We've got enough interest from university cave-mapping groups and a couple of mine survey crews to build our own tracked exploration rover, about 30 a year, assembled by us in our own workshop. Students will drive it, drop it and fix it underground. It has to run in drips, mud and grit (no swimming), do at least 1 m/s, turn on the spot on bare rock, climb 15 degrees continuously and 30 degrees for short spells, and clear a 50 mm stone between the tracks. I want an hour and a half of driving per charge from a 25.6 V lithium iron phosphate pack, because that's what our chargers do.

Everything has to pass a squeeze 600 wide and 500 high, antenna included, and be under 800 long for the car. Keep it under 30 kg so two people can carry it. On top of its own kit it takes 12 kg of whatever the customer brings. Its own kit is a laser scanner (60 mm square foot, four M3 on a 40 mm square, 87 tall), two navigation cameras 61 high looking forward, two action cameras, a whip antenna, and a fanless 25 W computer, 165 x 165 x 50, with four M4 holes on 184 x 120. There has to be somewhere to grab it and haul it out, good for a 250 N pull.

If commands stop, it stops driving within a second, and I want a stop button too. Blown fuses get changed on site in a couple of minutes, and nobody should have to strip the sensors off to reach the electronics. Aim for about 5,000 euros each to build, without sensors and computer. How you make it and who supplies it is up to you.

## Design

## What the cave asks of the drive

I size at the brief's limits: 30 kg of rover plus 12 kg of payload, 42 kg or 412 N. Rolling resistance is taken as 5% of the load.

- 15° continuously: 412 × (0.259 + 0.048) = 127 N at the tracks.
- 30° in short spells: 412 × (0.5 + 0.043) = 224 N.
- A drop onto one wheel: I take 1,000 N, about 2.4 times the full weight.

At 1 m/s the long climb needs 127 W at the tracks, or 158 W before gear losses at 80% efficiency. That calls for two 100 W motors.

## Main choices

| Choice | Option | At the limits | Result |
|---|---|---|---|
| Ground line | All three wheels a side level, 508 mm of belt down | Turning on rock needs about 10.1 N m a side | Beyond the continuous torque |
| | Idlers lifted 3 mm, 254 mm down | About 5.5 N m | Chosen |
| Drive wheel | On a gearhead's 10 mm shaft, 53 mm out | 1,000 × 53 / 98 = 540 MPa | Too much for a plain shaft |
| | On its own 15 mm axle | 1,000 × 23.5 / 331 = 71 MPa | Chosen |
| Computer | In the hull | Battery, boards and motors fill the floor; 25 W would heat a sealed box | Lost |
| | On the lid, under the sensors | Open to air | Chosen |
| Sensor deck | Lifts off | Leads unplugged at every service | Lost |
| | Hinged at the nose | Leads stay on | Chosen |

The turning figures use friction of 0.8: force per track is 0.8 × 412 × contact length / (4 × 406 mm track spacing), plus rolling resistance. The side beams tilt 0.7° to lift the idlers.

## Getting torque through the wall

Each 4,400 rpm motor has a 10:1 planetary head, then a 19:62 gear pair, 32.6:1 in all. The wheel gets 0.217 × 32.6 × 0.8 = 5.7 N m continuously at 135 rpm. On the belt's 88.9 mm pitch radius that is 1.26 m/s and 127 N from both sides. The short climb needs 10 N m a side; current limiting sets the peak at 15 N m.

The motors lie across the hull, tail to tail. Each is 136 mm long, which leaves 28 mm between them in the 300 mm hull. A motor must slide back 27 mm for its pinion to clear the gearbox and the wall, so it comes out without opening the gearbox. The pinion is 26.25 mm over its teeth and passes the 28 mm motor seat.

At peak the teeth carry 15 / 0.03875 = 387 N. Contact stress is about 475 × √(387 / (10 × 23.75) × 81 / 62) = 690 MPa, so the gears are case-hardened. The axle runs in two 6002 bearings 22 mm apart. The outer one sees 1,000 × 45.5 / 22 = 2.1 kN in the drop, against a static rating of about 2.85 kN.

## Belt, wheels and beam

A moulded track of our own can't pay for its tool at 60 belts a year, so I buy belting spliced endless at 1,575 mm, with 31 riveted lugs at 50.8 mm. Eleven sprocket pockets match that pitch.

Wheels are pairs of 8 mm acetal discs, 16 mm apart. The 14 mm wide lugs run between them and guide the belt. With the three outer discs off, a belt slides off sideways.

A milled beam carries the road wheel and idler on stub axles. A 1,000 N drop acts 33 mm outside the beam. The axle's 28 mm collar turns that into 33 / 0.014 = 2.4 kN of clamp load, or 51 MPa in its 7.7 mm neck. A jack screw gives the idler 10 mm of tension travel.

## A dry hull that still opens

The hull is 3 mm sheet, welded. I choose 5052 because it takes a 4 mm inside bend, where 6061-T6 tends to crack. Foam 1.5 mm thick seals the lid and hatch, squeezed to 1 mm against hard spacers. Lip seals close the drive axles. The main and charge fuses sit behind a tail hatch with one thumb screw.

## The sensor deck

The 61 mm cameras need height between lid and deck; the deck frame sits 77 mm above the lid. The deck is 3 mm sheet on a 6 mm frame. Take the frame's sides alone, 37 mm wide less a 5 mm hole, over the 436 mm from front buffers to rear posts: 59 N in the middle of each gives 59 × 436 / 4 / 192 = 33 MPa.

Six M5 threads in those sides, 236 mm apart across and 97.5 mm along, hold the payload, which would otherwise slide off. On 30° it pulls at them with 59 N. A jolt like the drop's, 2.4 times its weight, makes 283 N. On a load as tall as the squeeze allows, with its middle 125 mm up, the outer four then see 283 × 125 / 195 / 2 = 91 N each, which is little for an M5.

The deck opens to 95°, past its balance point, where two slotted stays drop over their pins. The scanner's two leads and the radio's lead cross the hinge in a loop with 170 mm between clamps; the open deck parts these by 146 mm at most.

## Power, stopping and leads

Computer and sensors draw about 40 W. Level driving at 42 kg takes 0.05 × 412 × 1.26 / 0.6 = 43 W. A 6.4 Ah pack holds 164 Wh, about two hours. Normal peak current is 2 × 13.2 + 2 = 28.4 A from a 30 A pack.

The stop button, or 0.3 s without a command, drops two relays that part the motors from their driver and short them. Three sealed sockets carry leads through the lid, with codings and pin counts that let no plug fit another's place.

## Materials and processes

At 30 a year, nothing justifies a mould or casting tool.

| Pieces | Material | Process and what it asks |
|---|---|---|
| Hull, lid, hatch, deck, stays | 5052-H32, 3 mm; hatch 2 mm | Laser, bend; hull welded, walls drilled in line afterwards |
| Trays, battery strap | 5052-H32, 2 mm | Laser, bend; flat blanks |
| Gearbox cases, beams | 6061-T6 | Milled; pocket corners rounded for the cutter |
| Tension blocks | 7075-T6 | Milled |
| Hubs | 6061-T6 | Turned; drive hubs broached |
| Axles | 42CrMo4 | Turned, zinc plated |
| Gears, pinions | 16MnCr5 | Hobbed, hardened, ground |
| Discs, sprockets | Acetal | Milled from plate |
| Deck frame, cheeks, scanner plate | 6061-T6 | Laser cut, drilled |
| Posts, bars, rails | 6061-T6 | Sawn and drilled |
| Gaskets; electronics cover | Foam; polycarbonate | Gaskets laser cut; cover routed and bent |
| Power board | FR4 | Etched and assembled |

Motors, bearings, seals, belts, hinges, handles, battery and motor driver are bought.

## Building and servicing it

1. Weld, drill and anodise the hull, then set its steel nuts and studs.
2. Fit the tail controls, gearboxes and beams.
3. Fit wheels without outer discs, slide on the belts, add the discs and tension.
4. Install boards and battery, then close the lid with its rails and cameras.
5. Add computer, hinged frame, deck and sensors.

For service, open the deck, undo 18 lid screws and lay lid and deck aside together on 700 mm leads.

## Against the brief

| Target | Verdict |
|---|---|
| 600 wide, 500 high, 800 long | Met: 508, 446, 695 mm |
| Under 30 kg | Met by estimate: 23.6 kg, perhaps 26 with all hardware, which leaves 4 kg for the brakes; weigh the first one. Two carriers need a handle each: one is on the nose, the other on the tail's bevel, above the hatch and 25 mm from the stop button. Half of 412 N, at 45° to that bow, makes 146 × 104 / 4 × (1 / 61 + 1 / 117) = 95 MPa in it, where die-cast zinc yields at about 210 |
| 12 kg payload | Met at rest by calculation, 33 MPa in the deck frame against a yield of about 240, with six M5 threads to hold it on slopes; jolts to be tested |
| 1 m/s | Met: 1.26 m/s at rated speed |
| 15° continuous | To be tested: at 42 kg the need equals the motors' 127 N, with no margin; at 26 kg plus payload they manage about 17°. Motor heat in the closed hull is open too and has to be worked out; if the pull falls short, a lower gear must trade some of the spare 0.26 m/s for it |
| 30° short spells | Torque met: 10 of 15 N m; grip to be tested |
| Turning on rock | 5.5 of 5.7 N m; to be tested |
| 50 mm clearance | Met: 60 mm from belt to belt. Plain gearbox cases would hang to about 39 mm in a strip 2 mm wide beside each belt; a step 4 mm deep in each case's hull side, up to the hull's underside, clears it even when the belt wanders 1 mm on its lugs |
| 1.5 h driving | About 2 h calculated on level ground, without the brakes' coils, which may draw 164 / 1.5 − 40 − 43 = 26 W together; to be tested |
| Drips, mud, grit | To be tested, above all on the radio and navigation cameras, which sit outside the sealed hull with no rating of their own; they need covers, not drawn yet |
| 250 N pull | Met: 63 N on each of four M4 handle screws, and at most 250 × 104 / 4 / 61 = 107 MPa in the zinc bow, when the nose handle is pulled straight; a level pull on the tail's, at 45° to its bow, makes 177 × 104 / 4 × (1 / 61 + 1 / 117) = 115 MPa, both under the zinc's 210 |
| Stop within 1 s, stop button | Drive cut after 0.3 s plus relay time; missed on slopes, where the rover creeps on; stopping to be tested |
| Fuses on site | Partly missed: the main and charge fuses are behind the hatch, but the power board's own, such as the 30 A motor fuse, need the lid off; they must move behind the hatch too, where room has to be found |
| Electronics without stripping sensors | Met: lid, deck and sensors come off as one after 18 screws, still plugged in |
| Its own kit | Met: four M3 on a 40 mm square for the scanner, four M4 on 184 × 120 for the computer, 77 mm of height for the 61 mm cameras |
| Drops | Not shown: 1,000 N is my assumption, and the outer axle bearing reaches its rating at 1,380 N; the buyer must name a height, from which the load is worked out and tested |
| 25.6 V pack | Met in voltage; charging is laid out for 2 A, through a jack and fuse rated 3 A, so I must ask what current the chargers give; more needs a heavier jack, fuse and leads |
| 5,000 euros | Not costed; bought belting, sheet parts and no moulds serve it, but the parts list must be priced before release |

One weak spot I can't accept: there is no mechanical brake, so a stopped rover creeps at an estimated 0.1 m/s on 20°. Each motor needs a spring-applied brake that stops and holds the rover on 30° whenever the stop relays drop, and that can be freed by hand from outside to haul it out, which must also open the motors' short, or they still drag; the hull may have to grow wider for it.

Three others stay open. The battery charges in place, but changing it means all 18 lid screws; if the buyer swaps packs underground, it needs a hatch. The action cameras stand in the scanner's plane and hide roughly 60° to 105° on each side of straight ahead; they must move into the 90° behind it that it doesn't scan, unless the buyer can spare that view. On a hard floor the rover can rock 0.7° over its middle wheels; whether the mapping bears that is a question for the buyer too.

## It can still creep away

The model that follows doesn't have the brakes, the moved fuses or the covers for radio and navigation cameras yet. All three hold up its release.

design.py (build123d, millimetres) builds the pieces and their assembly, and ends with product, the parts list, where each made piece names the folder of its shop programs. Its other words: bodies: what moves as one, the first standing still; joins: how the copies of a body hold; joints: a tree, each at 0 in the pose drawn; stops: copies that meet at the end of a range; loops: pins that close a linkage; couples: gears, screws, belts and cables; rolls: how it runs on the floor; cables: drawn only; order: each copy with the way it comes from, and how far; show: about six seconds of the product at work; along: threaded on before the wire is fixed; carries: the load of its use; yearly: how many are made in a year; spec: the ratings, loads, sizes and flows of such a product; drives: what moves each axis; tools: tool points with their payload; fills: oil, gas, sand, potting or vacuum in a vessel, not drawn. Part 1 of 4:

FILE: design.py
"""Tracked cave exploration rover: a skid-steered chassis under a hinged sensor deck. The nose points to -y, the rover's left is +x."""

import math

from build123d import *


# Screws, by thread diameter
PITCH = {3: 0.5, 4: 0.7, 5: 0.8, 6: 1, 10: 1.5}
CORE = {3: 2.5, 4: 3.3, 5: 4.2, 6: 5, 10: 8.5}
CLEAR = {3: 3.4, 4: 4.5, 5: 5.5, 6: 6.6}
SINK = 2.24  # a countersunk head, in thread diameters
RUN_OUT = 3  # pitches of drilled hole under a blind thread
CLINCH = {3: (4.2, 6.3, 1.5), 4: (5.4, 7.9, 2), 5: (6.4, 8.7, 2)}  # shank, body, height
RIVET_NUT = {3: (5, 7, 8, 4), 4: (6, 8, 9, 4.5), 5: (7, 9, 10, 5.5), 6: (9, 11, 12, 6.5)}  # hole, countersunk head, length as set, thread at the far end
LEAD_IN, TIGHT, SLIP = 0.4, 0.02, 0.02  # a chamfer; a press fit and a slip fit, on the diameter

# Belts
WHEEL_D, AXLE_Y, TRACK_X = 174.6, 254, 203
IDLER_TILT = 0.7  # the side beams lift the idlers 3 mm, so the rover pivots on its middle wheels and half its belts' length
BELT_W, BELT_T, CARCASS_T = 102, 3.25, 1.2
CLEATS, CLEAT_H, CLEAT_FOOT, CLEAT_TOP = 62, 3, 6, 3.2
CLEAT_FLAT, CLEAT_SPAN, CLEAT_SWEEP = 20, 45, 10
CLEAT_ROWS = [(-25.5, 18.5), (25.5, 11)]  # across, and along from the belt's top middle
LUGS, LUG_START, LUG_RIVETS, RIVET_HEAD = 31, 20, 10, (6, 0.8, 1.5)  # two blind rivets hold each lug: their pitch; a head, its height and its hollow
LUG_H, LUG_FOOT, LUG_TIP = 11, (14, 15), (9, 7)
AXLE_Z = WHEEL_D / 2 + BELT_T + CLEAT_H
BELT_R, PITCH_R = WHEEL_D / 2 + BELT_T, (WHEEL_D + BELT_T) / 2  # the tread; the belting's middle, which keeps its length round a wheel
IDLER_AT = tuple(Vector(-AXLE_Y, 0).rotate(Axis.Z, -IDLER_TILT))[:2]
TOP_RUN = math.dist(IDLER_AT, (AXLE_Y, 0))
BELT_RUNS = [(TOP_RUN, 180 - IDLER_TILT / 2), (AXLE_Y, IDLER_TILT), (AXLE_Y, 180 - IDLER_TILT / 2)]  # each straight, and the turn round the wheel after it
BELT_LENGTH = TOP_RUN + 2 * AXLE_Y + 2 * math.pi * PITCH_R
LUG_PITCH = BELT_LENGTH / LUGS  # 50.8, as that of the sprocket's pockets on PITCH_R

# Wheels
DISC_T, DISC_GAP, WINDOWS, WINDOW_D, WINDOW_R, RIM_HOLE_R = 8, 16, 8, 35, 62, 79
HUB_W, HUB_D, HUB_PILOT, HUB_BOLT_R, HUB_BOLTS = 38, 66, 46, 28, 4
HUB_BORE, HUB_RECESS_D, HUB_RECESS, PILOT_PLAY = 28, 41, 10, 0.1
POCKETS, POCKET, POCKET_CORNER = 11, (18.5, 9.5, 12), 3.5  # lug pockets: width at the rim, at the floor, depth
SPROCKET_WINDOW_D, SPROCKET_WINDOW_R, RIM_R, RIM_BOLTS, RIM_SEAT = 28, 53, 66, 4, 6
WHEEL_TURN = {AXLE_Y: 90 + IDLER_TILT / 2 + math.degrees((LUG_START + AXLE_Y - TOP_RUN) % LUG_PITCH / PITCH_R), 0: 0, -AXLE_Y: 0}  # the drive wheel's pockets face the lugs

# Hull
SHEET, HULL_W, HULL_END, HULL_LOW, HULL_HIGH = 3, 300, 305, 60, 161
BEVEL, CHIN, NOSE_LOW, HULL_BEND = 27, 22, 86, 4
WALL_X, FLOOR_Z = HULL_W / 2 - SHEET, HULL_LOW + SHEET
END_MID, TOP_MID, LOW_MID = HULL_END - SHEET / 2, HULL_HIGH - SHEET / 2, HULL_LOW + SHEET / 2
CHIN_TIP = (-HULL_END + SHEET + SHEET / 2 * math.sqrt(0.5), LOW_MID + CHIN + SHEET)
TOP_LINE = [(-END_MID, NOSE_LOW), (-END_MID, TOP_MID - BEVEL), (BEVEL - END_MID, TOP_MID), (END_MID - BEVEL, TOP_MID), (END_MID, TOP_MID - BEVEL), (END_MID, HULL_LOW)]
FLOOR_LINE = [CHIN_TIP, (CHIN_TIP[0] + CHIN + SHEET, LOW_MID), (HULL_END - SHEET, LOW_MID)]
OPENING, OPENING_Y = (244, 464, 10), 8
LID, GASKET_T, GASKET_GAP = (292, 532, 12), 1.5, 1
SPACER, SPACER_HOLE = (10, 5.3, GASKET_GAP), 11  # washer ISO 7089 M5 in a gasket's hole: the screw clamps it, and the foam gives a third
LID_Z = HULL_HIGH + GASKET_GAP + SHEET
LID_X, LID_PITCH = 134, 94
LID_END_SCREWS = [(35, 251), (107, 251), (25, -232), (LID_X, -232)]  # all lie bare once the deck is open
LID_SCREWS = [(s * x, y) for s in (1, -1) for x, y in [(LID_X, k * LID_PITCH) for k in range(-2, 3)] + LID_END_SCREWS]
HINGE_SCREW_X, HINGE_SCREW_Y = 35, -251
HINGE_SCREWS, HINGE_NUT_ROOM = [(s * HINGE_SCREW_X, HINGE_SCREW_Y) for s in (1, -1)], 8.5
SOCKETS, SOCKET_HOLE = [(20, y) for y in (-50, -80, -110)], 16.2  # M12 circular connectors: USB, the computer's supply, the scanner's supply
SOCKET, LID_PLUG = (20, 4, 16, 15), (12, 8.5, 19, 26, 29)  # flange, its height, thread, depth; thread, its length, body, height of the arm, its length
HANDLE_Z, HANDLE_HOLES, HANDLE_FOOT, HANDLE_BOW, HANDLE_BAR = 107, (122, 20), (22, 36, 3), (52, 26), (6, 12)
HANDLE_SCREWS = [(s * HANDLE_HOLES[0] / 2, HANDLE_Z + k * HANDLE_HOLES[1] / 2) for s in (1, -1) for k in (1, -1)]
TAIL_HANDLE_X = 40  # the second carrier's handle, on the tail's bevel beside the stop button

# Tail: hatch and controls
PANEL_Z, THIN, THIN_BEND = 94, 2, 2.5
HATCH, HATCH_X, HATCH_HOLE, HATCH_HOLE_X, HATCH_SCREW_X = (130, 54, 4), 55, (104, 38, 5), 49, 110
BUTT = dict(length=40, leaf=20, t=1, knuckle=4.6, rolls=3)
BUTT_X, BUTT_HOLE_OFF, BUTT_HOLE_PITCH = HATCH_X - HATCH[0] / 2 - 0.5, 12, 24
BUTT_HOLES = [-BUTT_HOLE_PITCH / 2, BUTT_HOLE_PITCH / 2]
PACKER, HATCH_SWING = (19, 40, 1), 176
SWITCH_X, STOP_X, JACK_X, GAUGE_X, PANEL_PLAY = -112, -70, -86, -56, 0.2
SWITCH, STOP, JACK, GAUGE = (24, 25, 12, 7), (22, 28, 16, 5), (12, 12, 8, 5), (26, 18, 22, 4)  # body behind the wall, its depth, neck, its length outside
PANEL_NUT, TAG_L, CAP_GRIP = 3, 5, 1
STOP_SHANK, STOP_STEM = (12, 2), (8, 6)  # the mushroom's shank and how far it is sunk in the neck; its thread and that thread's length
STOP_SEAT = STOP[3] - STOP_SHANK[1]
FUSES, FUSE_BODY, FUSE_OFF = [(28, 233), (72, 233)], (32, 16, 24), 33  # main and charge fuse: the studs lie under the opening, the bodies behind the hatch

# Gearbox. Side frames: z points outward from the hull wall, x forward, the origin on an axle.
MODULE, GEAR_TEETH, PINION_TEETH, BACKLASH, GEAR_W, PINION_W = 1.25, 62, 19, 0.06, 10, 11  # the pinion passes the motor's seat
CENTRES = MODULE * (GEAR_TEETH + PINION_TEETH) / 2
BORE, BEARING_D, BEARING_W, BEARING_RELIEF = 15, 32, 9, 26  # bearing 6002
SEAT_D, HUB_SEAT = BEARING_D - TIGHT, BORE - SLIP
SEAL_D, SEAL_W = 26, 7
CLIP_T, CLIP_GROOVE, CLIP_SLOT = 1, 14.3, 1.1  # circlip DIN 471 15 x 1
KEY, KEY_SHAFT, KEY_HUB, HUB_KEY_L, GEAR_KEY_L = 5, 3, 2.3, 20, 10  # DIN 6885 A 5 x 5
MOTOR_KEY, MOTOR_KEY_SHAFT, MOTOR_KEY_HUB, MOTOR_KEY_L = 3, 1.8, 1.4, 10  # DIN 6885 A 3 x 3
KEYWAY_R, KEY_EDGE = 0.5, 0.25  # the keyway's corners in a hardened hub, and a key's broken edge
PLATE_T, COVER_T, CAVITY, BOSS_D, BOSS_H = 12, 16, 13, 39, 14
SHIM_T = 1  # picked on assembly to leave the axle 0.1 of end float
CASE_R, CAVITY_R, PINION_ROOM_R, CASE_CORNER = 55, 41.5, 14.5, 8
CASE_STEP = 4  # below the hull the plate's back is cut away, clear of stones beside the belt; the same above, so that one plate fits both sides
GREASE = 0.01  # litres in each case, on the teeth and behind the seal's lip
MOUNTS = [(-41, 24), (-41, -24), (78, -22), (78, 22)]
CASE_OUTLINE = [((0, 0), CASE_R), (MOUNTS[2], CASE_CORNER), (MOUNTS[3], CASE_CORNER)]
CASE_SCREWS, DOWELS = [(8, 47), (8, -47)], [(-48, 0), (80, 0)]
DOWEL_D, DOWEL_L, DOWEL_HOLE, COUNTERBORE = 4, 12, 8, {4: (8, 4.5), 5: (10, 5.5)}
MOTOR_D, MOTOR_HEAD_L, MOTOR_CAN_L, ENCODER_L, MOTOR_HOLE = 52, 42, 78, 16, 54
MOTOR_PILOT, MOTOR_BOLT_R, MOTOR_SHAFT, MOTOR_THREAD = 28, 20, 10, 10
MOTOR_BACK = -MOTOR_HEAD_L - MOTOR_CAN_L
MOTOR_TAGS, ENCODER_PLUG = [(MOTOR_D / 2 - 2, s * 8, MOTOR_BACK - 4) for s in (1, -1)], (24, 0, MOTOR_BACK - ENCODER_L + 5)
MOTOR_RPM, MOTOR_WATTS, HEAD_RATIO, EFFICIENCY, PEAK = 4400, 100, 10, 0.8, 15
GEAR_Z = PLATE_T + SHIM_T
COLLAR_D, COLLAR_Z, OUTER_BEARING_Z = 20, GEAR_Z + GEAR_W, PLATE_T + CAVITY
WHEEL_Z = TRACK_X - HULL_W / 2
WHEEL_IN, WHEEL_OUT = WHEEL_Z - HUB_W / 2, WHEEL_Z + HUB_W / 2
DISC_IN, DISC_OUT = WHEEL_Z - DISC_GAP / 2 - DISC_T, WHEEL_Z + DISC_GAP / 2 + DISC_T
AXLE_END = WHEEL_OUT + 3.5
AXLE_START, INNER_CLIP_Z = PLATE_T - BEARING_W, WHEEL_IN + HUB_RECESS - CLIP_SLOT
GEAR_KEY_Z, HUB_KEY_Z = GEAR_Z + GEAR_W / 2, WHEEL_Z + HUB_RECESS / 2
MOTOR_THREADS = [(0, MOTOR_BOLT_R), (MOTOR_BOLT_R, 0), (0, -MOTOR_BOLT_R), (-MOTOR_BOLT_R, 0)]
MOTOR_SCREWS = [(CENTRES + x, y) for x, y in MOTOR_THREADS[:3]]  # through cover and plate, so the motor comes off a shut case; the fourth thread lies under the gear

# Side beam and stub axles
BEAM_T, BEAM_NOSE, BEAM_OUTLINE = 20, 295, [((-130, 0), 20), ((0, 0), 32), ((277, 0), 20)]
BEAM_SCREWS, BEAM_POCKET, POCKET_R = [-120, -50, 70, 190], 14, 6
BEAM_POCKETS = [(-138, 14, -22, 24), (22, 25, 116, 21), (124, 20.5, 222, 16)]  # from, half height, to, half height
STUB_THREAD, STUB_L, STUB_RELIEF, STUB_COLLAR = 10, 18, (7.7, 3), (28, 10)
STUB_KEY, STUB_KEY_PLAY, STUB_SOCKET, STUB_DRILLED = 8, 0.1, 9, 12
SLACK, TAKE_UP, SLOT_W = 5, 5, 10.4
BLOCK, BLOCK_BACK, BLOCK_SEAT, BLOCK_PLAY, JACK_THREAD = (42, 20, 14.8), 10, 15, 0.4, 19
BLOCK_R, JACK_Z = 4, 7.5

# Battery and electronics
BATTERY, BATTERY_Y, CUSHION = (68, 214, 54), -112, 3
BATTERY_POLES = [(s * 12, BATTERY[1] / 2 - 12, BATTERY[2] + 4) for s in (-1, 1)]
SQUEEZED = 2  # a cushion under its strap
TRAY_W, TRAY_WALL, STRAP_W, STRAP_FOOT = 124, 24, 30, 25
BATTERY_Z = FLOOR_Z + THIN + SQUEEZED
BATTERY_STUD_X = BATTERY[0] / 2 + 16
BAY, BAY_Y, BAY_STUDS, COVER_STUD_X, COVER_FOOT = (204, 130, 62), 77, [(20, -38), (20, 38)], 112, 18
GROMMETS = [(-74, 1), (-44, 1), (-14, 1), (22, 1), (-70, -1)]  # across, and in the rear or front wall
GROMMET_Z, GROMMET_HOLE, GROMMET_BORE = 44, 24, 19  # an XT60 or USB-A plug of 16 x 8 passes
STANDOFF = 8
BOARD, BOARD_CORNER, BOARD_AT, BOARD_HOLES = (110, 116, 1.6), 3, (-44, 0), (100, 106)
RELAYS, FUSE_PEG = {"right": (6, 4), "left": (37, 4)}, (-39.25, 33.6)
BOARD_PLUGS = {  # place and pitch
    "battery": (-30, 50, 7.2), "driver": (-30, 17, 7.2), "stop": (-9, 51, 2.5), "gauge": (3, 51, 2), "charge": (22, 51, 3),
    "computer": (-48, -18, 3.96), "12 V": (-32, -51, 3), "USB": (-12, -51, 2), "5 V": (14, -51, 2.54), "serial": (10, -39, 2.5),
    **{f"{hand} {end}": (x + across, y + 33, 5) for hand, (x, y) in RELAYS.items() for end, across in (("motor", -6.5), ("channel", 7))}}
DRIVER, DRIVER_AT, DRIVER_HOLES, TERMINAL_PITCH = (74, 52, 1.6), (62, -4), (67, 45), 9.5
TERMINALS = [((k - 2.5) * TERMINAL_PITCH, DRIVER[1] / 2 - 6) for k in range(6)]  # motor, motor, minus, plus, motor, motor
TERMINAL_H, HEADER_H, HEADER_Y = 12, 8, -DRIVER[1] / 2 + 4
COMPUTER, COMPUTER_Y, COMPUTER_FLANGE, COMPUTER_HOLES = (165, 165, 50), 90, (200, 140, 5), (184, 120)
PORTS, PORT_PITCH, PORT_Z = 8, 16, 16

# Frame: the front posts and rails stand on the lid; the front bar, two cheeks, the rear posts and the rear bar swing with the deck
PIANO = dict(length=144, leaf=14, t=1, knuckle=4, rolls=12)
HINGE_Y, HINGE_Z = -243.5, LID_Z + PIANO["knuckle"] / 2
HINGE_HOLES, HINGE_HOLE_OFF = [-51, 0, 51], HINGE_Y - HINGE_SCREW_Y
BAR, BAR_L, POST, POST_CORNER, RAIL_W, RAIL_THREAD = 12, 258, 20, 3, 25, 12
FRAME_Z, BAR_FRONT = LID_Z + PIANO["t"], HINGE_Y + 2.5
BAR_BACK = BAR_FRONT + BAR
POST_X, FRONT_POST_Y, REAR_POST_Y, RAIL_GAP = (BAR_L - POST) / 2, BAR_BACK + POST / 2, 217, 1
RAIL_L, REAR_BAR_Y = REAR_POST_Y - FRONT_POST_Y - POST - RAIL_GAP, REAR_POST_Y + (POST + BAR) / 2
RAIL_OFF, RAIL_Y = (RAIL_W - POST) / 2, (FRONT_POST_Y + REAR_POST_Y - RAIL_GAP) / 2
RAIL_X, RAIL_HOLES = POST_X - RAIL_OFF, [-170, 0, 170]  # screwed from under the lid
RAIL_SCREWS = [(s * RAIL_X, RAIL_Y + y) for s in (1, -1) for y in RAIL_HOLES]
BAR_HOLE_Y, BAR_SINK, BAR_SPOT = HINGE_Y + HINGE_HOLE_OFF - BAR_FRONT - BAR / 2, 5.2, 5.5
POST_SCREW_OFF, POST_THREAD, BAR_THREAD, SHORT_THREAD = 4, 10, 7, 8
REST_PAD, BUFFER, BUFFER_SQUEEZE = (BAR_L - 20, BAR, 1), (10, 8.4, 3), 0.5
CHEEK_X, CHEEK_T, CHEEK_L, CHEEK_SCREWS = 66, 8, 129, [9, 121]  # the cheeks pass between the navigation cameras; lengths from the bar's back
CHEEK_LEG, CHEEK_KNEE, CHEEK_BEAM, CHEEK_EAR, CHEEK_CORNER = 14, 26, 14, 7, 4

# Two slotted stays catch the open deck in their notches, past its balance point
DECK_SWING, STAY_FOOT, STAY_PIN = 95, Vector(60, 5), Vector(120, 18)  # the stay's pivot on the lid and its pin on the cheek, behind and above the hinge
STAY_W, STAY_HEAD_R, STAY_PLAY, STAY_BLOCK_L, STAY_BLOCK_PITCH = 12, 10, 0.3, 36, 24
NOTCH_DROP, NOTCH_MOUTH, NOTCH_HOOK = 9, 4, 5
BUSH_COLLAR, BUSH_NECK, BUSH_BORE, STAY_WASHER = (12, 4), (6, 3.4), 4.2, (12, 4.3, 1)  # collar and washer ISO 7093 are wider than the notch
BUSH_L, CHEEK_OUT = BUSH_COLLAR[1] + BUSH_NECK[1], CHEEK_X + CHEEK_T / 2
STAY_X, STAY_BLOCK_X = CHEEK_OUT + BUSH_L - BUSH_NECK[1] / 2, CHEEK_OUT + BUSH_L + BUSH_COLLAR[1] + BAR / 2
STAY_Y, STAY_Z, PIN_Y, PIN_Z = HINGE_Y + STAY_FOOT.X, HINGE_Z + STAY_FOOT.Y, HINGE_Y + STAY_PIN.X, HINGE_Z + STAY_PIN.Y
STAY_SHUT, STAY_REACH = STAY_PIN - STAY_FOOT, (STAY_PIN.rotate(Axis.Z, DECK_SWING) - STAY_FOOT).length
STAY_BLOCK_SCREWS = [(s * STAY_BLOCK_X, STAY_Y + k * STAY_BLOCK_PITCH / 2) for s in (1, -1) for k in (1, -1)]

# Deck
DECK, DECK_Y, DECK_Z = (297, 544, 12), 27, 251
DECK_X, DECK_PITCH, DECK_END_X, DECK_END_Y = 136.5, 97.5, 110, 260
DECK_SCREWS = [(s * DECK_X, k * DECK_PITCH) for s in (1, -1) for k in range(-2, 3)] + [(k * DECK_END_X / 3, s * DECK_END_Y) for s in (1, -1) for k in (-3, -1, 1, 3)]
PAYLOAD_HOLES = [(s * 118, (k + 0.5) * DECK_PITCH) for s in (1, -1) for k in (-1, 0, 1)]  # M5 in the deck frame, for the customer's load
RING, RING_T, RING_WINDOW_W, RING_WINDOWS = (286, 534, 7), 6, 212, [(-212, -117), (-99, 276)]  # each window from and to
RING_Z = DECK_Z - SHEET - RING_T
POST_L, FRONT_POST_L = RING_Z - FRAME_Z, RING_Z - BUFFER[2] + BUFFER_SQUEEZE - LID_Z
POST_SCREWS = [(s * POST_X, REAR_POST_Y - POST_SCREW_OFF - DECK_Y) for s in (1, -1)]
RING_SCREWS = [(s * CHEEK_X, BAR_BACK + y - DECK_Y) for s in (1, -1) for y in CHEEK_SCREWS]
PAD, PAD_T, PAD_BEVEL, PAD_AT = (104, 100, 2), 5, 1, (92, -186)
SCANNER, SCANNER_Y, SCANNER_BOLTS, SCANNER_PLATE_T, SCANNER_CORNER = 60, -187, 40, 10, 6
SCANNER_BASE_H, SCANNER_BAND_Z, SCANNER_CAP_Z, SCANNER_H, SCANNER_HEAD = 38, 69, 77, 87, 54
SCANNER_Z = DECK_Z + SCANNER_PLATE_T
LEAD_AT = (0, -137)
ANTENNA_Y, ANTENNA_BASE, ANTENNA_STUD, WHIP = 227, (51, 42, 25), 10, (1.6, 170)
CLAMP, LID_CLAMP, DECK_CLAMP, LOOP_X = (32, 12, 9), (-24, -200), (-10, -187), 52  # the leads cross the hinge in a loop that lies along it
CAMERA_CLAMP, RADIO_CLAMP = (87, -100), (-44, -20)
RADIO, RADIO_Y = (60, 40, 16), 160

# Action cameras: the origin lies on the pivot
PIVOT_X, PIVOT_Y, PIVOT_H, FINGER_T, FINGER_R = 93, -191, 22, 3, 7.5
PIVOT_Z = DECK_Z + PAD_T + PIVOT_H
CASE, CASE_AT, CASE_WALL, DOOR = (68, 38, 50), (0, -4, 37), 3, (72, 9, 53)
ACTION_LENS, LENS_RING_D, LENS_RING_T, LENS_SCREW_R = (12, 40), 41, 6, 15.5
CASE_FRONT, CASE_TOP = CASE_AT[1] - CASE[1] / 2, CASE_AT[2] + CASE[2] / 2
CAMERA = tuple(size - 2 * CASE_WALL for size in CASE)
FRONT_BUTTON, TOP_BUTTON, LATCH_PEGS = (-21, 23), (-23, -7), [(-6, 3), (14, 3)]
MOUNT, BUCKLE = (40, 50, 6), (31, 42, 5)
BUCKLE_Y, BUCKLE_TOP = 4, MOUNT[2] + BUCKLE[2] - PIVOT_H
TILT = [-57, 69]

# Navigation cameras: the origin lies in the middle of the back
NAV, NAV_X, NAV_Z, NAV_BULGE, NAV_LENS_X = (55, 24, 61), 103, 198, 2.5, -8
NAV_DIMPLES = [(r, a) for r, first, step, count in ((19, 14, -18, 6), (26, 18, -13, 8)) for a in range(first, first + step * count, step)]
NAV_BACK, NAV_PINHOLE = -244, (-23.5, 3)
NAV_HOLES, NAV_THREAD, SHOE_H, SHOE_T = (2 * (POST_X - NAV_X), 30), 6, 40, BAR_BACK - NAV_BACK  # four M3 in the back, of which the outer two are used

LOW = (Align.CENTER, Align.CENTER, Align.MIN)
HIGH = (Align.CENTER, Align.CENTER, Align.MAX)


def hat(width, height, foot):
    """Middle line of a strap of thin sheet that stands on z = 0 over something of that width and height."""
    leg, low = (width + THIN) / 2, THIN / 2
    return [(-leg - foot, low), (-leg, low), (-leg, height + low), (leg, height + low), (leg, low), (leg + foot, low)]


def trough(width, height):
    """Middle line of a U of thin sheet of that inner width."""
    leg = (width + THIN) / 2
    return [(-leg, height), (-leg, THIN / 2), (leg, THIN / 2), (leg, height)]


TRAY_LINE = trough(BATTERY[1] + 0.4, TRAY_WALL)
BATTERY_STRAP_LINE = hat(BATTERY[0] + 1, BATTERY[2] + 2 * SQUEEZED, STRAP_FOOT)
BAY_LINE = trough(BAY[1], BAY[2])
BAY_COVER_LINE = hat(BAY[0] + 1, BAY[2] + 1, COVER_FOOT - 2)


def grid(at, pitch):
    return [(at[0] + i * pitch[0] / 2, at[1] + k * pitch[1] / 2) for i in (-1, 1) for k in (-1, 1)]


def ring(radius, count, start=0):
    return [(radius * math.cos(a), radius * math.sin(a)) for a in (math.radians(start + 360 * k / count) for k in range(count))]


STANDOFFS = grid(BOARD_AT, BOARD_HOLES) + grid(DRIVER_AT, DRIVER_HOLES)
FLOOR_STUDS = [(s * BATTERY_STUD_X, BATTERY_Y) for s in (1, -1)] + [(x, BAY_Y + y) for x, y in BAY_STUDS] + [(s * COVER_STUD_X, BAY_Y) for s in (1, -1)] + FUSES
COMPUTER_SCREWS = grid((0, COMPUTER_Y), COMPUTER_HOLES)
LID_NUTS = COMPUTER_SCREWS + STAY_BLOCK_SCREWS
BUTT_SCREWS = {side: [(BUTT_X + side * BUTT_HOLE_OFF, PANEL_Z + z) for z in BUTT_HOLES] for side in (1, -1)}
SCANNER_SCREWS = grid((0, 0), (SCANNER_BOLTS, SCANNER_BOLTS))
HUB_SCREWS, RIM_SCREWS, RIM_HOLES = ring(HUB_BOLT_R, HUB_BOLTS), ring(RIM_R, RIM_BOLTS), ring(RIM_HOLE_R, WINDOWS)
SHOE_SCREWS = [s * NAV_HOLES[1] / 2 for s in (1, -1)]
WALL_NUTS = {5: [(AXLE_Y - x, AXLE_Z + y) for x, y in MOUNTS], 6: [tuple(Vector(-x, 0).rotate(Axis.Z, -IDLER_TILT) + Vector(0, AXLE_Z))[:2] for x in BEAM_SCREWS]}
NOSE_NUTS, TAIL_NUTS = {4: HANDLE_SCREWS}, {3: BUTT_SCREWS[-1], 5: [(HATCH_SCREW_X, PANEL_Z)]}
BEVEL_NUTS = {4: [(TAIL_HANDLE_X + x, z - HANDLE_Z) for x, z in HANDLE_SCREWS]}

# Planes on the hull's outside, z outward
NOSE = Plane((0, -HULL_END, 0), x_dir=(1, 0, 0), z_dir=(0, -1, 0))
TAIL = Plane((0, HULL_END, 0), x_dir=(1, 0, 0), z_dir=(0, 1, 0))  # its y points down
TAIL_BEVEL = Plane((0, END_MID - BEVEL / 2, TOP_MID - BEVEL / 2), x_dir=(1, 0, 0), z_dir=(0, 1, 1)).offset(SHEET / 2)
FACING = Rot(90, 0, 0)  # z toward the nose
BUTTON_PLACES = [Pos(FRONT_BUTTON[0], CASE_FRONT, FRONT_BUTTON[1]) * FACING, Pos(*TOP_BUTTON, CASE_TOP)]
LATCH_PLACE = Pos(0, CASE_AT[1], CASE_TOP)
DISPLAY_AT = Pos(-19, CASE_FRONT + CASE_WALL + 1, 45) * FACING


# Features and sketches that several pieces share

def tapped(d, depth):
    """A blind thread with its run-out, at the builder's current places."""
    Hole(d / 2, depth)
    Hole(CORE[d] / 2, depth + RUN_OUT * PITCH[d])


def sunk(d):
    """A clearance hole for a countersunk screw, at the builder's current places."""
    CounterSinkHole(CLEAR[d] / 2, SINK * d / 2, counter_sink_angle=90)


def nut_seat(d):
    """A hole in the hull for a countersunk rivet nut, at the builder's current places."""
    CounterSinkHole(RIVET_NUT[d][0] / 2, RIVET_NUT[d][1] / 2, SHEET + 1, 90)


def rims(part, *diameters):
    """The circular edges of those diameters."""
    return part.edges().filter_by(GeomType.CIRCLE).filter_by(lambda e: any(abs(2 * e.radius - d) < 1e-4 for d in diameters))


def bent_section(line, thickness, radius, plane):
    """Sheet along a middle line, with that inner radius at each bend."""
    with BuildSketch() as section:
        with BuildLine():
            FilletPolyline(*line, radius=radius + thickness / 2)
        trace(line_width=thickness)
    return plane * section.sketch


def wrapped(circles):
    """The face inside a band laid round circles, which are given counterclockwise."""
    def touch(a, b):
        way = Vector(b[0]) - Vector(a[0])
        normal = way.normalized().rotate(Axis.Z, -math.degrees(math.acos((a[1] - b[1]) / way.length)))
        return Vector(a[0]) + normal * a[1], Vector(b[0]) + normal * b[1]

    sides = [touch(a, b) for a, b in zip(circles, circles[1:] + circles[:1])]
    with BuildSketch() as face:
        with BuildLine():
            for (start, end), (onward, _) in zip(sides, sides[1:] + sides[:1]):
                Line(start, end)
                TangentArc(end, onward, tangent=end - start)
        make_face()
    return face.sketch


def gear_face(teeth):
    """Involute teeth of 20 degrees, one of them on +x."""
    pitch = MODULE * teeth / 2
    base, root, tip = pitch * math.cos(math.radians(20)), pitch - 1.25 * MODULE, pitch + MODULE
    involute = lambda r: math.tan(a := math.acos(min(base / r, 1))) - a
    half = lambda r: (math.pi * MODULE / 2 - BACKLASH) / (2 * pitch) + involute(pitch) - involute(r)
    at = lambda r, a: (r * math.cos(a), r * math.sin(a))
    start, step = max(base, root), 2 * math.pi / teeth
    radii = [start + (tip - start) * k / 4 for k in range(5)]
    with BuildSketch() as face:
        with BuildLine():
            for a in (k * step for k in range(teeth)):
                for side in (-1, 1):
                    Spline(*[at(r, a + side * half(r)) for r in radii])
                    if root < start:
                        Line(at(root, a + side * half(start)), at(start, a + side * half(start)))
                ThreePointArc(at(tip, a - half(tip)), at(tip, a), at(tip, a + half(tip)))
                ThreePointArc(at(root, a + half(start)), at(root, a + step / 2), at(root, a + step - half(start)))
        make_face()
    return face.sketch


def keyway(bore, width, depth, corner=0):
    """The section of a hub's keyway on +x."""
    with BuildSketch() as way:
        Rectangle(bore / 2 + depth, width, align=(Align.MIN, Align.CENTER))
        if corner:
            fillet(way.vertices(), corner)
    return way.sketch


def key_seat(shaft, width, depth, length, z):
    """The sketch of a shaft's keyway on +x, at its floor."""
    with BuildSketch(Plane((shaft / 2 - depth, 0, z), x_dir=(0, 0, 1), z_dir=(1, 0, 0))) as seat:
        SlotOverall(length, width)
    return seat.sketch


# Hull

def make_hull_top():
    """Nose, rim and tail from one blank."""
    with BuildPart() as top:
        extrude(bent_section(TOP_LINE, SHEET, HULL_BEND, Plane.YZ), amount=WALL_X, both=True)
        with BuildSketch(Plane.XY.offset(HULL_HIGH)):
            with Locations((0, OPENING_Y)):
                RectangleRounded(*OPENING)
            with Locations(*LID_SCREWS):
                Circle(CLINCH[4][0] / 2)
            with Locations(*HINGE_SCREWS):
                Circle(HINGE_NUT_ROOM / 2)
        with BuildSketch(TAIL):
            with Locations((HATCH_HOLE_X, -PANEL_Z)):
                RectangleRounded(*HATCH_HOLE)
            for x, unit in ((JACK_X, JACK), (GAUGE_X, GAUGE)):
                with Locations((x, -PANEL_Z)):
                    Circle((unit[2] + PANEL_PLAY) / 2)
        with BuildSketch(TAIL_BEVEL):
            for x, unit in ((SWITCH_X, SWITCH), (STOP_X, STOP)):
                with Locations((x, 0)):
                    Circle((unit[2] + PANEL_PLAY) / 2)
        extrude(amount=-SHEET, mode=Mode.SUBTRACT)
        for wall, up, nuts in ((NOSE, 1, NOSE_NUTS), (TAIL, -1, TAIL_NUTS), (TAIL_BEVEL, 1, BEVEL_NUTS)):
            for d, places in nuts.items():
                with Locations(*[wall.location * Pos(x, up * z) for x, z in places]):
                    nut_seat(d)
    return top.part


def make_hull_floor():
    with BuildPart() as floor:
        extrude(bent_section(FLOOR_LINE, SHEET, HULL_BEND, Plane.YZ), amount=WALL_X, both=True)
        with Locations(*[(x, y, FLOOR_Z) for x, y in FLOOR_STUDS]):
            Hole(4 / 2)  # for M4 clinch studs
    return floor.part


def make_hull_side():
    """Lies flat: x along the rover's y, y along its z."""
    edge = BEVEL + SHEET * (1 - math.sqrt(0.5))
    chin = CHIN + SHEET
    with BuildPart() as side:
        with BuildSketch() as outline:
            Polygon((-HULL_END, HULL_LOW + chin + 1), (chin + 1 - HULL_END, HULL_LOW), (HULL_END, HULL_LOW), (HULL_END, HULL_HIGH - edge), (HULL_END - edge, HULL_HIGH), (edge - HULL_END, HULL_HIGH), (-HULL_END, HULL_HIGH - edge), align=None)
            fillet(outline.vertices().filter_by(lambda v: v.X < 0 or v.Y > HULL_LOW + 1), HULL_BEND + SHEET)
            with Locations((AXLE_Y - CENTRES, AXLE_Z)):
                Circle(MOTOR_HOLE / 2, mode=Mode.SUBTRACT)
        extrude(amount=SHEET)
        for d, places in WALL_NUTS.items():
            with Locations(*[(*place, SHEET) for place in places]):
                nut_seat(d)
    return side.part


def make_mirrored_hull_side():
    with BuildPart() as side:
        add(make_hull_side())
        mirror(about=Plane.XY.offset(SHEET / 2), mode=Mode.REPLACE)
    return side.part


def make_lid():
    with BuildPart() as lid:
        with BuildSketch():
            RectangleRounded(*LID)
            for places, d in ((HINGE_SCREWS, CLINCH[3][0]), (LID_NUTS, CLINCH[4][0]), ([(0, REAR_BAR_Y)], CLINCH[5][0]), (SOCKETS, SOCKET_HOLE)):
                with Locations(*places):
                    Circle(d / 2, mode=Mode.SUBTRACT)
        extrude(amount=SHEET)
        with Locations(*[(x, y, SHEET) for x, y in LID_SCREWS], *[Location((x, y, 0), (180, 0, 0)) for x, y in RAIL_SCREWS]):
            sunk(4)
    return lid.part


def make_lid_gasket():
    with BuildPart() as gasket:
        with BuildSketch():
            RectangleRounded(LID[0] - 2, LID[1] - 2, LID[2] - 1)
            with Locations((0, OPENING_Y)):
                RectangleRounded(*OPENING, mode=Mode.SUBTRACT)
            with Locations(*LID_SCREWS, *HINGE_SCREWS):
                Circle(SPACER_HOLE / 2, mode=Mode.SUBTRACT)
        extrude(amount=GASKET_T)
    return gasket.part


def make_hatch():
    with BuildPart() as hatch:
        with BuildSketch():
            RectangleRounded(*HATCH)
            with Locations((HATCH_SCREW_X - HATCH_X, 0)):
                Circle(CLEAR[5] / 2, mode=Mode.SUBTRACT)
            with Locations(*[(x - HATCH_X, z - PANEL_Z) for x, z in BUTT_SCREWS[1]]):
                Circle(CLINCH[3][0] / 2, mode=Mode.SUBTRACT)
        extrude(amount=THIN)
    return hatch.part


def make_hatch_gasket():
    with BuildPart() as gasket:
        with BuildSketch():
            RectangleRounded(*HATCH)
            with Locations((HATCH_HOLE_X - HATCH_X, 0)):
                RectangleRounded(*HATCH_HOLE, mode=Mode.SUBTRACT)
            with Locations((HATCH_SCREW_X - HATCH_X, 0)):
                Circle(SPACER_HOLE / 2, mode=Mode.SUBTRACT)
        extrude(amount=GASKET_T)
    return gasket.part


def make_hinge_packer():
    with BuildPart() as packer:
        with BuildSketch():
            RectangleRounded(*PACKER)
            with GridLocations(0, BUTT_HOLE_PITCH, 1, 2):
                Circle(CLEAR[3] / 2, mode=Mode.SUBTRACT)
        extrude(amount=SHEET)
    return packer.part


# Belts and wheels

def on_belt(along, radius):
    """A place on the belt, so far round from its top middle, rearward; z points outward."""
    place, left = Pos(0, *IDLER_AT) * Rot(-IDLER_TILT / 2, 0, 0), (along + AXLE_Y) % BELT_LENGTH
    for run, turn in BELT_RUNS:
        run = min(run, left)
        turn = min(turn, math.degrees((left - run) / PITCH_R))
        place, left = place * Pos(0, run, 0) * Rot(-turn, 0, 0), max(left - run - math.radians(turn) * PITCH_R, 0)
    return place * Pos(0, 0, radius)


def cleat_corners(width):
    """A flat-topped chevron of that width."""
    slant = math.atan2(CLEAT_SWEEP, (CLEAT_SPAN - CLEAT_FLAT) / 2)
    knee = lambda s: (CLEAT_FLAT / 2 + s * math.tan(slant / 2), CLEAT_SWEEP / 2 + s)
    tip = lambda s: (CLEAT_SPAN / 2 + s * math.sin(slant) + width / 5 * math.cos(slant), s * math.cos(slant) - CLEAT_SWEEP / 2 - width / 5 * math.sin(slant))
    half = [knee(-width / 2), tip(-width / 2), tip(width / 2), knee(width / 2)]
    return half + [(-x, y) for x, y in half[::-1]]


def make_cleat():
    """Stands on the belt's face, sunk and overlong by 0.6 so that it can follow the wheels' curve."""
    with BuildPart() as cleat:
        for z, width in ((-0.6, CLEAT_FOOT), (CLEAT_H + 0.6, CLEAT_TOP)):
            with BuildSketch(Plane.XY.offset(z)):
                Polygon(*cleat_corners(width), align=None)
        loft(ruled=True)
    return cleat.part


def make_lug():
    with BuildPart() as lug:
        for z, size in ((0.6, LUG_FOOT), (-LUG_H, LUG_TIP)):
            with BuildSketch(Plane.XY.offset(z)):
                Rectangle(*size)
        loft(ruled=True)
    return lug.part


CLEAT_PLACES = [Pos(x, 0, 0) * on_belt(start + k * BELT_LENGTH / CLEATS, BELT_R) for x, start in CLEAT_ROWS for k in range(CLEATS)]
LUG_PLACES = [on_belt(LUG_START + k * LUG_PITCH, WHEEL_D / 2) for k in range(LUGS)]
RIVET_PLACES = [lug * Pos(s * LUG_RIVETS / 2, 0, BELT_T) for lug in LUG_PLACES for s in (1, -1)]


def belt_loop(radius):
    return Plane.YZ * wrapped([(IDLER_AT, radius), ((0, 0), radius), ((AXLE_Y, 0), radius)])


def make_rivet_head():
    """Stands on the belt's face, sunk so that it can follow the wheels' curve."""
    with BuildPart() as head:
        Cylinder(RIVET_HEAD[0] / 2, 2 * RIVET_HEAD[1])
        with Locations((0, 0, RIVET_HEAD[1])):
            Hole(RIVET_HEAD[2] / 2, RIVET_HEAD[1] / 2)
    return head.part


def make_belt_carcass():
    """The belting's bare woven back, which runs on the wheels, and the drive lugs that are riveted to it."""
    lug = make_lug()
    with BuildPart() as carcass:
        extrude(belt_loop(WHEEL_D / 2 + CARCASS_T) - belt_loop(WHEEL_D / 2), amount=BELT_W / 2, both=True)
        add([place * lug for place in LUG_PLACES])
    return carcass.part


def make_belt():
    """The belting's outer ply and chevron tread, with the heads of the lugs' rivets."""
    cleat, head = make_cleat(), make_rivet_head()
    with BuildPart() as belt:
        extrude(belt_loop(BELT_R) - belt_loop(WHEEL_D / 2 + CARCASS_T), amount=BELT_W / 2, both=True)
        add([place * head for place in RIVET_PLACES])
        add([place * cleat for place in CLEAT_PLACES])
        extrude(belt_loop(AXLE_Z), amount=BELT_W, both=True, mode=Mode.INTERSECT)
    return belt.part


def make_idler_disc():
    with BuildPart() as disc:
        with BuildSketch():
            Circle(WHEEL_D / 2)
            Circle(HUB_PILOT / 2, mode=Mode.SUBTRACT)
            with PolarLocations(WINDOW_R, WINDOWS, 180 / WINDOWS):
                Circle(WINDOW_D / 2, mode=Mode.SUBTRACT)
            with Locations(*HUB_SCREWS, *RIM_HOLES):
                Circle(CLEAR[4] / 2, mode=Mode.SUBTRACT)
        extrude(amount=DISC_T)
    return disc.part


def make_drive_disc():
    """A drive wheel's inner disc: an idler's, with holes for the sprocket's bolts."""
    with BuildPart() as disc:
        add(make_idler_disc())
        with Locations(*RIM_SCREWS):
            Hole(CLEAR[4] / 2)
    return disc.part


def sprocket_outline():
    rim, floor = WHEEL_D / 2, WHEEL_D / 2 - POCKET[2]
    with BuildSketch() as outline:
        Circle(rim)
        with PolarLocations(0, POCKETS):
            Polygon((floor, -POCKET[1] / 2), (rim, -POCKET[0] / 2), (rim, POCKET[0] / 2), (floor, POCKET[1] / 2), align=None, mode=Mode.SUBTRACT)
        fillet(outline.vertices().filter_by(lambda v: abs(math.hypot(v.X, v.Y) - rim) > 1 or abs(v.Y) > 1), POCKET_CORNER)
    return outline.sketch


def make_sprocket():
    """Fills the gap between a drive wheel's discs; its pockets take the belt's lugs."""
    with BuildPart() as sprocket:
        with BuildSketch():
            add(sprocket_outline())
            Circle((HUB_D + PILOT_PLAY) / 2, mode=Mode.SUBTRACT)
            with PolarLocations(SPROCKET_WINDOW_R, WINDOWS, 180 / WINDOWS):
                Circle(SPROCKET_WINDOW_D / 2, mode=Mode.SUBTRACT)
        extrude(amount=DISC_GAP)
        with Locations(*[(x, y, DISC_GAP) for x, y in RIM_SCREWS]):
            CounterBoreHole(CLEAR[4] / 2, COUNTERBORE[4][0] / 2, RIM_SEAT)
    return sprocket.part


def hub_blank():
    """A flange as wide as the gap between the discs, with a pilot for each and four threads right through."""
    with BuildPart() as hub:
        Cylinder(HUB_D / 2, DISC_GAP)
        Cylinder((HUB_PILOT - PILOT_PLAY) / 2, HUB_W)
        chamfer(rims(hub, HUB_D) + rims(hub, HUB_PILOT - PILOT_PLAY).filter_by(lambda e: abs(e.arc_center.Z) > DISC_GAP / 2 + 1), LEAD_IN)
        with Locations(*HUB_SCREWS):
            Hole(4 / 2)
    return hub.part


def make_idler_hub():
    with BuildPart() as hub:
        add(hub_blank())
        Hole(HUB_BORE / 2)
        with Locations((0, 0, HUB_W / 2), (0, 0, -HUB_W / 2)):
            Hole(SEAT_D / 2, BEARING_W)  # seats for bearing 6002
        chamfer(rims(hub, SEAT_D).filter_by(lambda e: abs(e.arc_center.Z) > HUB_W / 2 - 1), LEAD_IN)
    return hub.part


def make_drive_hub():
    with BuildPart() as hub:
        add(hub_blank())
        Hole(BORE / 2)
        with Locations((0, 0, -HUB_W / 2)):
            Hole(HUB_RECESS_D / 2, HUB_RECESS)  # takes the gearbox's seal boss
        chamfer(rims(hub, BORE), LEAD_IN)
        extrude(keyway(BORE, KEY, KEY_HUB), amount=HUB_W, both=True, mode=Mode.SUBTRACT)
    return hub.part


def clip_groove(z, d=BORE):
    """Corners (radius, z) of a circlip's groove that starts at z, in a shaft of that diameter."""
    return [(d / 2, z), (CLIP_GROOVE / 2, z), (CLIP_GROOVE / 2, z + CLIP_SLOT), (d / 2, z + CLIP_SLOT)]


def make_stub_axle():
    """In the side frame. Its collar bears on the beam; an 8 mm key tightens it from outside, and the wheel slides off by hand."""
    tip, relief, collar = BEAM_T - STUB_L, BEAM_T - STUB_RELIEF[1], BEAM_T + STUB_COLLAR[1]
    drilled = AXLE_END - STUB_DRILLED
    with BuildPart() as axle:
        with BuildSketch(Plane.XZ):
            Polygon((0, tip), (STUB_THREAD / 2 - 1, tip), (STUB_THREAD / 2, tip + 1), (STUB_THREAD / 2, relief), (STUB_RELIEF[0] / 2, relief), (STUB_RELIEF[0] / 2, BEAM_T), (STUB_COLLAR[0] / 2, BEAM_T), (STUB_COLLAR[0] / 2, collar),
                    (COLLAR_D / 2, collar), (COLLAR_D / 2, WHEEL_IN), (HUB_SEAT / 2, WHEEL_IN), *clip_groove(WHEEL_OUT, HUB_SEAT), (HUB_SEAT / 2, AXLE_END - 1), (HUB_SEAT / 2 - 1, AXLE_END),
                    (STUB_KEY / 2, AXLE_END), (STUB_KEY / 2, drilled + STUB_KEY / 2 * math.tan(math.radians(20))), (0, drilled), align=None)
        revolve(axis=Axis.Z)
        with BuildSketch(Plane.XY.offset(AXLE_END)):
            RegularPolygon((STUB_KEY + STUB_KEY_PLAY) / 2, 6, major_radius=False)
        extrude(amount=-STUB_SOCKET, mode=Mode.SUBTRACT)
    return axle.part


def beam_pockets():
    with BuildSketch() as pockets:
        for x0, h0, x1, h1 in BEAM_POCKETS:
            Polygon((x0, -h0), (x1, -h1), (x1, h1), (x0, h0), align=None)
        fillet(pockets.vertices(), POCKET_R)
    return pockets.sketch


def block_room():
    """The pocket in the beam's back in which the tension block travels."""
    with BuildSketch() as room:
        with Locations((AXLE_Y - BLOCK_BACK - SLACK, 0)):
            RectangleRounded(BLOCK[0] + SLACK + TAKE_UP, BLOCK[1] + BLOCK_PLAY, BLOCK_R, align=(Align.MIN, Align.CENTER))
    return room.sketch


def axle_slot():
    with BuildSketch() as slot:
        with Locations((AXLE_Y + (TAKE_UP - SLACK) / 2, 0)):
            SlotCenterToCenter(SLACK + TAKE_UP, SLOT_W)
    return slot.sketch


def beam_outline():
    rear, middle, front = BEAM_OUTLINE
    with BuildSketch() as outline:
        add(wrapped([rear, middle, front, middle]))
        split(bisect_by=Plane.YZ.offset(BEAM_NOSE), keep=Keep.BOTTOM)  # a flat for the jack screw's head
    return outline.sketch


def make_side_beam():
    """In the side frame of the road wheel."""
    with BuildPart() as beam:
        extrude(beam_outline(), amount=BEAM_T, dir=(0, 0, 1))
        extrude(Pos(0, 0, BEAM_T) * beam_pockets(), amount=BEAM_POCKET, dir=(0, 0, -1), mode=Mode.SUBTRACT)
        extrude(block_room(), amount=BLOCK_SEAT, mode=Mode.SUBTRACT)
        extrude(axle_slot(), amount=BEAM_T, mode=Mode.SUBTRACT)
        Hole(STUB_THREAD / 2)
        with Locations(*[(x, 0) for x in BEAM_SCREWS]):
            Hole(CLEAR[6] / 2)
        with Locations(Plane.YZ.offset(BEAM_NOSE) * Pos(0, JACK_Z)):
            Hole(CLEAR[5] / 2, BLOCK_BACK)  # the jack screw's way to the block
    return beam.part


def make_tension_block():
    """The origin lies under the axle's thread. The jack screw draws it forward; the axle then clamps it to the beam."""
    with BuildPart() as block:
        with BuildSketch():
            with Locations((-BLOCK_BACK, 0)):
                RectangleRounded(*BLOCK[:2], BLOCK_R, align=(Align.MIN, Align.CENTER))
        extrude(amount=BLOCK[2])
        Hole(STUB_THREAD / 2)
        with Locations(Plane.YZ.offset(BLOCK[0] - BLOCK_BACK) * Pos(0, JACK_Z - BLOCK_SEAT + BLOCK[2])):
            tapped(5, JACK_THREAD)
    return block.part


# Gearbox

def make_gearbox_plate():
    with BuildPart() as plate:
        extrude(wrapped(CASE_OUTLINE), amount=PLATE_T, dir=(0, 0, 1))
        with GridLocations(0, 2 * (AXLE_Z - HULL_LOW + CASE_R), 1, 2):
            Box(4 * CASE_R, 2 * CASE_R, 2 * CASE_STEP, mode=Mode.SUBTRACT)
        with Locations((0, 0, PLATE_T)):
            Hole(SEAT_D / 2, BEARING_W)  # seat for bearing 6002
            Hole(BEARING_RELIEF / 2, BEARING_W + 1)
            with Locations((CENTRES, 0)):
                Hole(MOTOR_PILOT / 2)
            with Locations(*MOTOR_SCREWS):
                Hole(CLEAR[4] / 2)
            with Locations(*MOUNTS):
                Hole(CLEAR[5] / 2)
            with Locations(*CASE_SCREWS):
                Hole(5 / 2)
            with Locations(*DOWELS):
                Hole((DOWEL_D - TIGHT) / 2)
        chamfer(rims(plate, SEAT_D).sort_by(Axis.Z)[-1], LEAD_IN)
    return plate.part


def gear_room():
    with BuildSketch() as room:
        Circle(CAVITY_R)
        with Locations((CENTRES, 0)):
            Circle(PINION_ROOM_R)
    return room.sketch


def make_gearbox_cover():
    """Its joint face lies on z = 0."""
    with BuildPart() as cover:
        extrude(wrapped(CASE_OUTLINE), amount=COVER_T, dir=(0, 0, 1))
        Cylinder(BOSS_D / 2, COVER_T + BOSS_H, align=LOW)
        extrude(gear_room(), amount=CAVITY, mode=Mode.SUBTRACT)
        Hole(SEAT_D / 2, CAVITY + BEARING_W)  # seat for bearing 6002
        Hole(SEAL_D / 2)  # seat for shaft seal 15 x 26 x 7
        with Locations(*[(x, y, COVER_T) for x, y in MOUNTS + CASE_SCREWS]):
            CounterBoreHole(CLEAR[5] / 2, COUNTERBORE[5][0] / 2, COUNTERBORE[5][1])
        with Locations(*[(x, y, COVER_T) for x, y in MOTOR_SCREWS]):
            CounterBoreHole(CLEAR[4] / 2, COUNTERBORE[4][0] / 2, COUNTERBORE[4][1])
        with Locations(*DOWELS):
            Hole((DOWEL_D + SLIP) / 2, DOWEL_HOLE)
            Hole((DOWEL_D - 0.2) / 2, DOWEL_HOLE + 1)
        chamfer([rims(cover, SEAT_D).sort_by(Axis.Z)[0], rims(cover, SEAL_D).sort_by(Axis.Z)[-1]], LEAD_IN)
    return cover.part


def toothed(teeth, width, bore, key, key_depth):
    with BuildPart() as wheel:
        extrude(gear_face(teeth), amount=width, dir=(0, 0, 1))
        Hole(bore / 2)
        chamfer(rims(wheel, bore), LEAD_IN)
        extrude(keyway(bore, key, key_depth, KEYWAY_R), amount=width, mode=Mode.SUBTRACT)
    return wheel.part


def make_gear():
    return toothed(GEAR_TEETH, GEAR_W, BORE, KEY, KEY_HUB)


def make_pinion():
    return toothed(PINION_TEETH, PINION_W, MOTOR_SHAFT, MOTOR_KEY, MOTOR_KEY_HUB)


def make_drive_axle():
    """In the side frame. The collar parts the gear from the outer bearing; two circlips hold the wheel."""
    with BuildPart() as axle:
        with BuildSketch(Plane.XZ):
            Polygon((0, AXLE_START), (BORE / 2 - 1, AXLE_START), (BORE / 2, AXLE_START + 1), (BORE / 2, COLLAR_Z), (COLLAR_D / 2, COLLAR_Z), (COLLAR_D / 2, OUTER_BEARING_Z), (BORE / 2, OUTER_BEARING_Z),
                    *clip_groove(INNER_CLIP_Z)[:3], (HUB_SEAT / 2, INNER_CLIP_Z + CLIP_SLOT), *clip_groove(WHEEL_OUT, HUB_SEAT), (HUB_SEAT / 2, AXLE_END - 1), (HUB_SEAT / 2 - 1, AXLE_END), (0, AXLE_END), align=None)
        revolve(axis=Axis.Z)
        for length, z in ((GEAR_KEY_L, GEAR_KEY_Z), (HUB_KEY_L, HUB_KEY_Z)):
            extrude(key_seat(BORE, KEY, KEY_SHAFT, length, z), amount=KEY, mode=Mode.SUBTRACT)
    return axle.part


# Trays, straps and cushions

def thin_bent(line, width, holes):
    """Thin sheet along a middle line in x and z, with M4 clearance holes at (x, y)."""
    with BuildPart() as sheet:
        extrude(bent_section(line, THIN, THIN_BEND, Plane.XZ), amount=width / 2, both=True)
        with Locations(*holes):
            Hole(CLEAR[4] / 2, THIN)
    return sheet.part


def make_battery_tray():
    """Its x lies along the rover's y."""
    return thin_bent(TRAY_LINE, TRAY_W, [(0, s * BATTERY_STUD_X) for s in (1, -1)])


def make_battery_strap():
    return thin_bent(BATTERY_STRAP_LINE, STRAP_W, [(s * BATTERY_STUD_X, 0) for s in (1, -1)])

def make_electronics_cover():
    return thin_bent(BAY_COVER_LINE, BAY[1] + 2 * THIN, [(s * COVER_STUD_X, 0) for s in (1, -1)])


def make_electronics_tray():
    with BuildPart() as tray:
        extrude(bent_section(BAY_LINE, THIN, THIN_BEND, Plane.YZ), amount=BAY[0] / 2, both=True)
        with Locations(*BAY_STUDS):
            Hole(CLEAR[4] / 2)
        with Locations(*STANDOFFS):
            Hole(CLINCH[3][0] / 2)
        with Locations(*[Location((x, wall * BAY[1] / 2, GROMMET_Z), (90, 0, 0)) for x, wall in GROMMETS]):
            Hole(GROMMET_HOLE / 2, THIN)
    return tray.part


def slab(size, thickness):
    with BuildPart() as flat:
        with BuildSketch():
            RectangleRounded(*size)
        extrude(amount=thickness)
    return flat.part


def make_battery_cushion():
    return slab((BATTERY[0] - 8, BATTERY[1] - 14, 3), CUSHION)


def make_strap_cushion():
    return slab((BATTERY[0] - 8, STRAP_W - 2, 3), CUSHION)


def make_power_board():
    """Two brake relays, the serial bridge with its watchdog, and the 12 V and 5 V converters."""
    with BuildPart() as board:
        add(slab((*BOARD[:2], BOARD_CORNER), BOARD[2]))
        with GridLocations(*BOARD_HOLES, 2, 2):
            Hole(3.2 / 2)
        with Locations(FUSE_PEG):
            Hole(2.4 / 2)  # takes the peg of the blade fuse's holder
    return board.part


# Frame and deck

def make_front_bar():
    with BuildPart() as bar:
        Box(PIANO["length"], BAR, BAR, align=LOW)
        with Locations(*[Location((s * CHEEK_X, BAR / 2, BAR / 2), (-90, 0, 0)) for s in (1, -1)]):
            tapped(4, SHORT_THREAD)
        with Locations(*[Location((x, BAR_HOLE_Y, 0), (180, 0, 0)) for x in HINGE_HOLES]):
            tapped(3, BAR_THREAD)
            Cone(BAR_SINK / 2, 0, BAR_SINK / 2, rotation=(180, 0, 0), align=LOW, mode=Mode.SUBTRACT)  # room for the heads of the hinge's screws
        with Locations((0, BAR_HOLE_Y, BAR)):
            Hole(BAR_SPOT / 2, BAR - BAR_THREAD)
    return bar.part


def make_rear_bar():
    with BuildPart() as bar:
        Box(BAR_L, BAR, BAR, align=LOW)
        with Locations(*[Location((s * POST_X, -BAR / 2, BAR / 2), (90, 0, 0)) for s in (1, -1)]):
            sunk(4)
        Hole(CLEAR[5] / 2)
    return bar.part


def make_rest_pad():
    with BuildPart() as pad:
        add(slab(REST_PAD, PIANO["t"]))
        Hole(CLEAR[6] / 2)
    return pad.part


def make_rail():
    """Along y, on z = 0. The thread in each end stands off the middle, in line with a post: turned end for end, the left rail is the right one."""
    with BuildPart() as rail:
        Box(RAIL_W, RAIL_L, BAR, align=LOW)
        with Locations(*[Location((RAIL_OFF, s * RAIL_L / 2, BAR / 2), (-90 * s, 0, 0)) for s in (1, -1)]):
            tapped(4, RAIL_THREAD)
        with Locations(*[Location((0, y, 0), (180, 0, 0)) for y in RAIL_HOLES]):
            tapped(4, SHORT_THREAD)
    return rail.part


def make_cheek():
    """Lies flat: x from the front bar's back rearward, y from its underside up. The front leg stands against the bar, the rear one carries the stay's pin."""
    pin_x, pin_y, beam = PIN_Y - BAR_BACK, PIN_Z - FRAME_Z, POST_L - CHEEK_BEAM
    with BuildPart() as cheek:
        with BuildSketch() as outline:
            Polygon((0, 0), (CHEEK_LEG, 0), (CHEEK_LEG, CHEEK_LEG), (CHEEK_KNEE, beam), (pin_x - CHEEK_LEG, beam), (pin_x - CHEEK_EAR, pin_y - CHEEK_EAR), (pin_x + CHEEK_EAR, pin_y - CHEEK_EAR),
                    (CHEEK_L, beam), (CHEEK_L, POST_L), (0, POST_L), align=None)
            fillet(outline.vertices().filter_by(lambda v: 0 < v.Y < POST_L - 1), CHEEK_CORNER)
        extrude(amount=CHEEK_T)
        with Locations((pin_x, pin_y)):
            Hole(4 / 2)
        with Locations(Location((0, BAR / 2, CHEEK_T / 2), (0, -90, 0))):
            Hole(CLEAR[4] / 2, CHEEK_LEG + 1)
        with Locations(*[Location((x, POST_L, CHEEK_T / 2), (-90, 0, 0)) for x in CHEEK_SCREWS]):
            tapped(4, RAIL_THREAD)
    return cheek.part


def make_stay():
    """Its pivot lies on the origin. Just before the slot's end it drops over the pin, whose seat lies as far from the pivot as that end. The hook holds the deck until the stay is lifted."""
    hole, end = BUSH_NECK[0] + STAY_PLAY, STAY_REACH - STAY_PLAY
    start, seat = Vector(STAY_SHUT.length - 2, 0), Vector(math.sqrt(end ** 2 - NOTCH_DROP ** 2), -NOTCH_DROP)
    mouth = [Vector(end - NOTCH_MOUTH, 0), Vector(end - NOTCH_MOUTH, -NOTCH_DROP), seat, Vector(end, 0)]
    with BuildPart() as stay:
        with BuildSketch():
            add(wrapped([((0, 0), STAY_W / 2), (seat, STAY_HEAD_R), ((end + STAY_HEAD_R - STAY_W / 2, 0), STAY_W / 2)]))
            add(wrapped([(corner, hole / 2) for corner in mouth]), mode=Mode.SUBTRACT)
            for a, b in ((start, mouth[0]), (mouth[1] - Vector(NOTCH_HOOK, 0), mouth[1])):
                SlotCenterPoint((a + b) / 2, b, hole, mode=Mode.SUBTRACT)
            Circle(hole / 2, mode=Mode.SUBTRACT)
        extrude(amount=SHEET, dir=(0, 0, 1))
    return stay.part


def make_stay_block():
    with BuildPart() as block:
        Box(BAR, STAY_BLOCK_L, BAR, align=LOW)
        with GridLocations(0, STAY_BLOCK_PITCH, 1, 2):
            Hole(CLEAR[4] / 2)
        with Locations(Location((0, 0, STAY_Z - LID_Z), (0, 90, 0))):
            Hole(4 / 2)
    return block.part


def make_stay_bush():
    """The screw clamps the bush, so the stay stays free on its neck."""
    with BuildPart() as bush:
        Cylinder(BUSH_COLLAR[0] / 2, BUSH_COLLAR[1], align=LOW)
        Cylinder(BUSH_NECK[0] / 2, BUSH_L, align=LOW)
        Hole(BUSH_BORE / 2)
    return bush.part
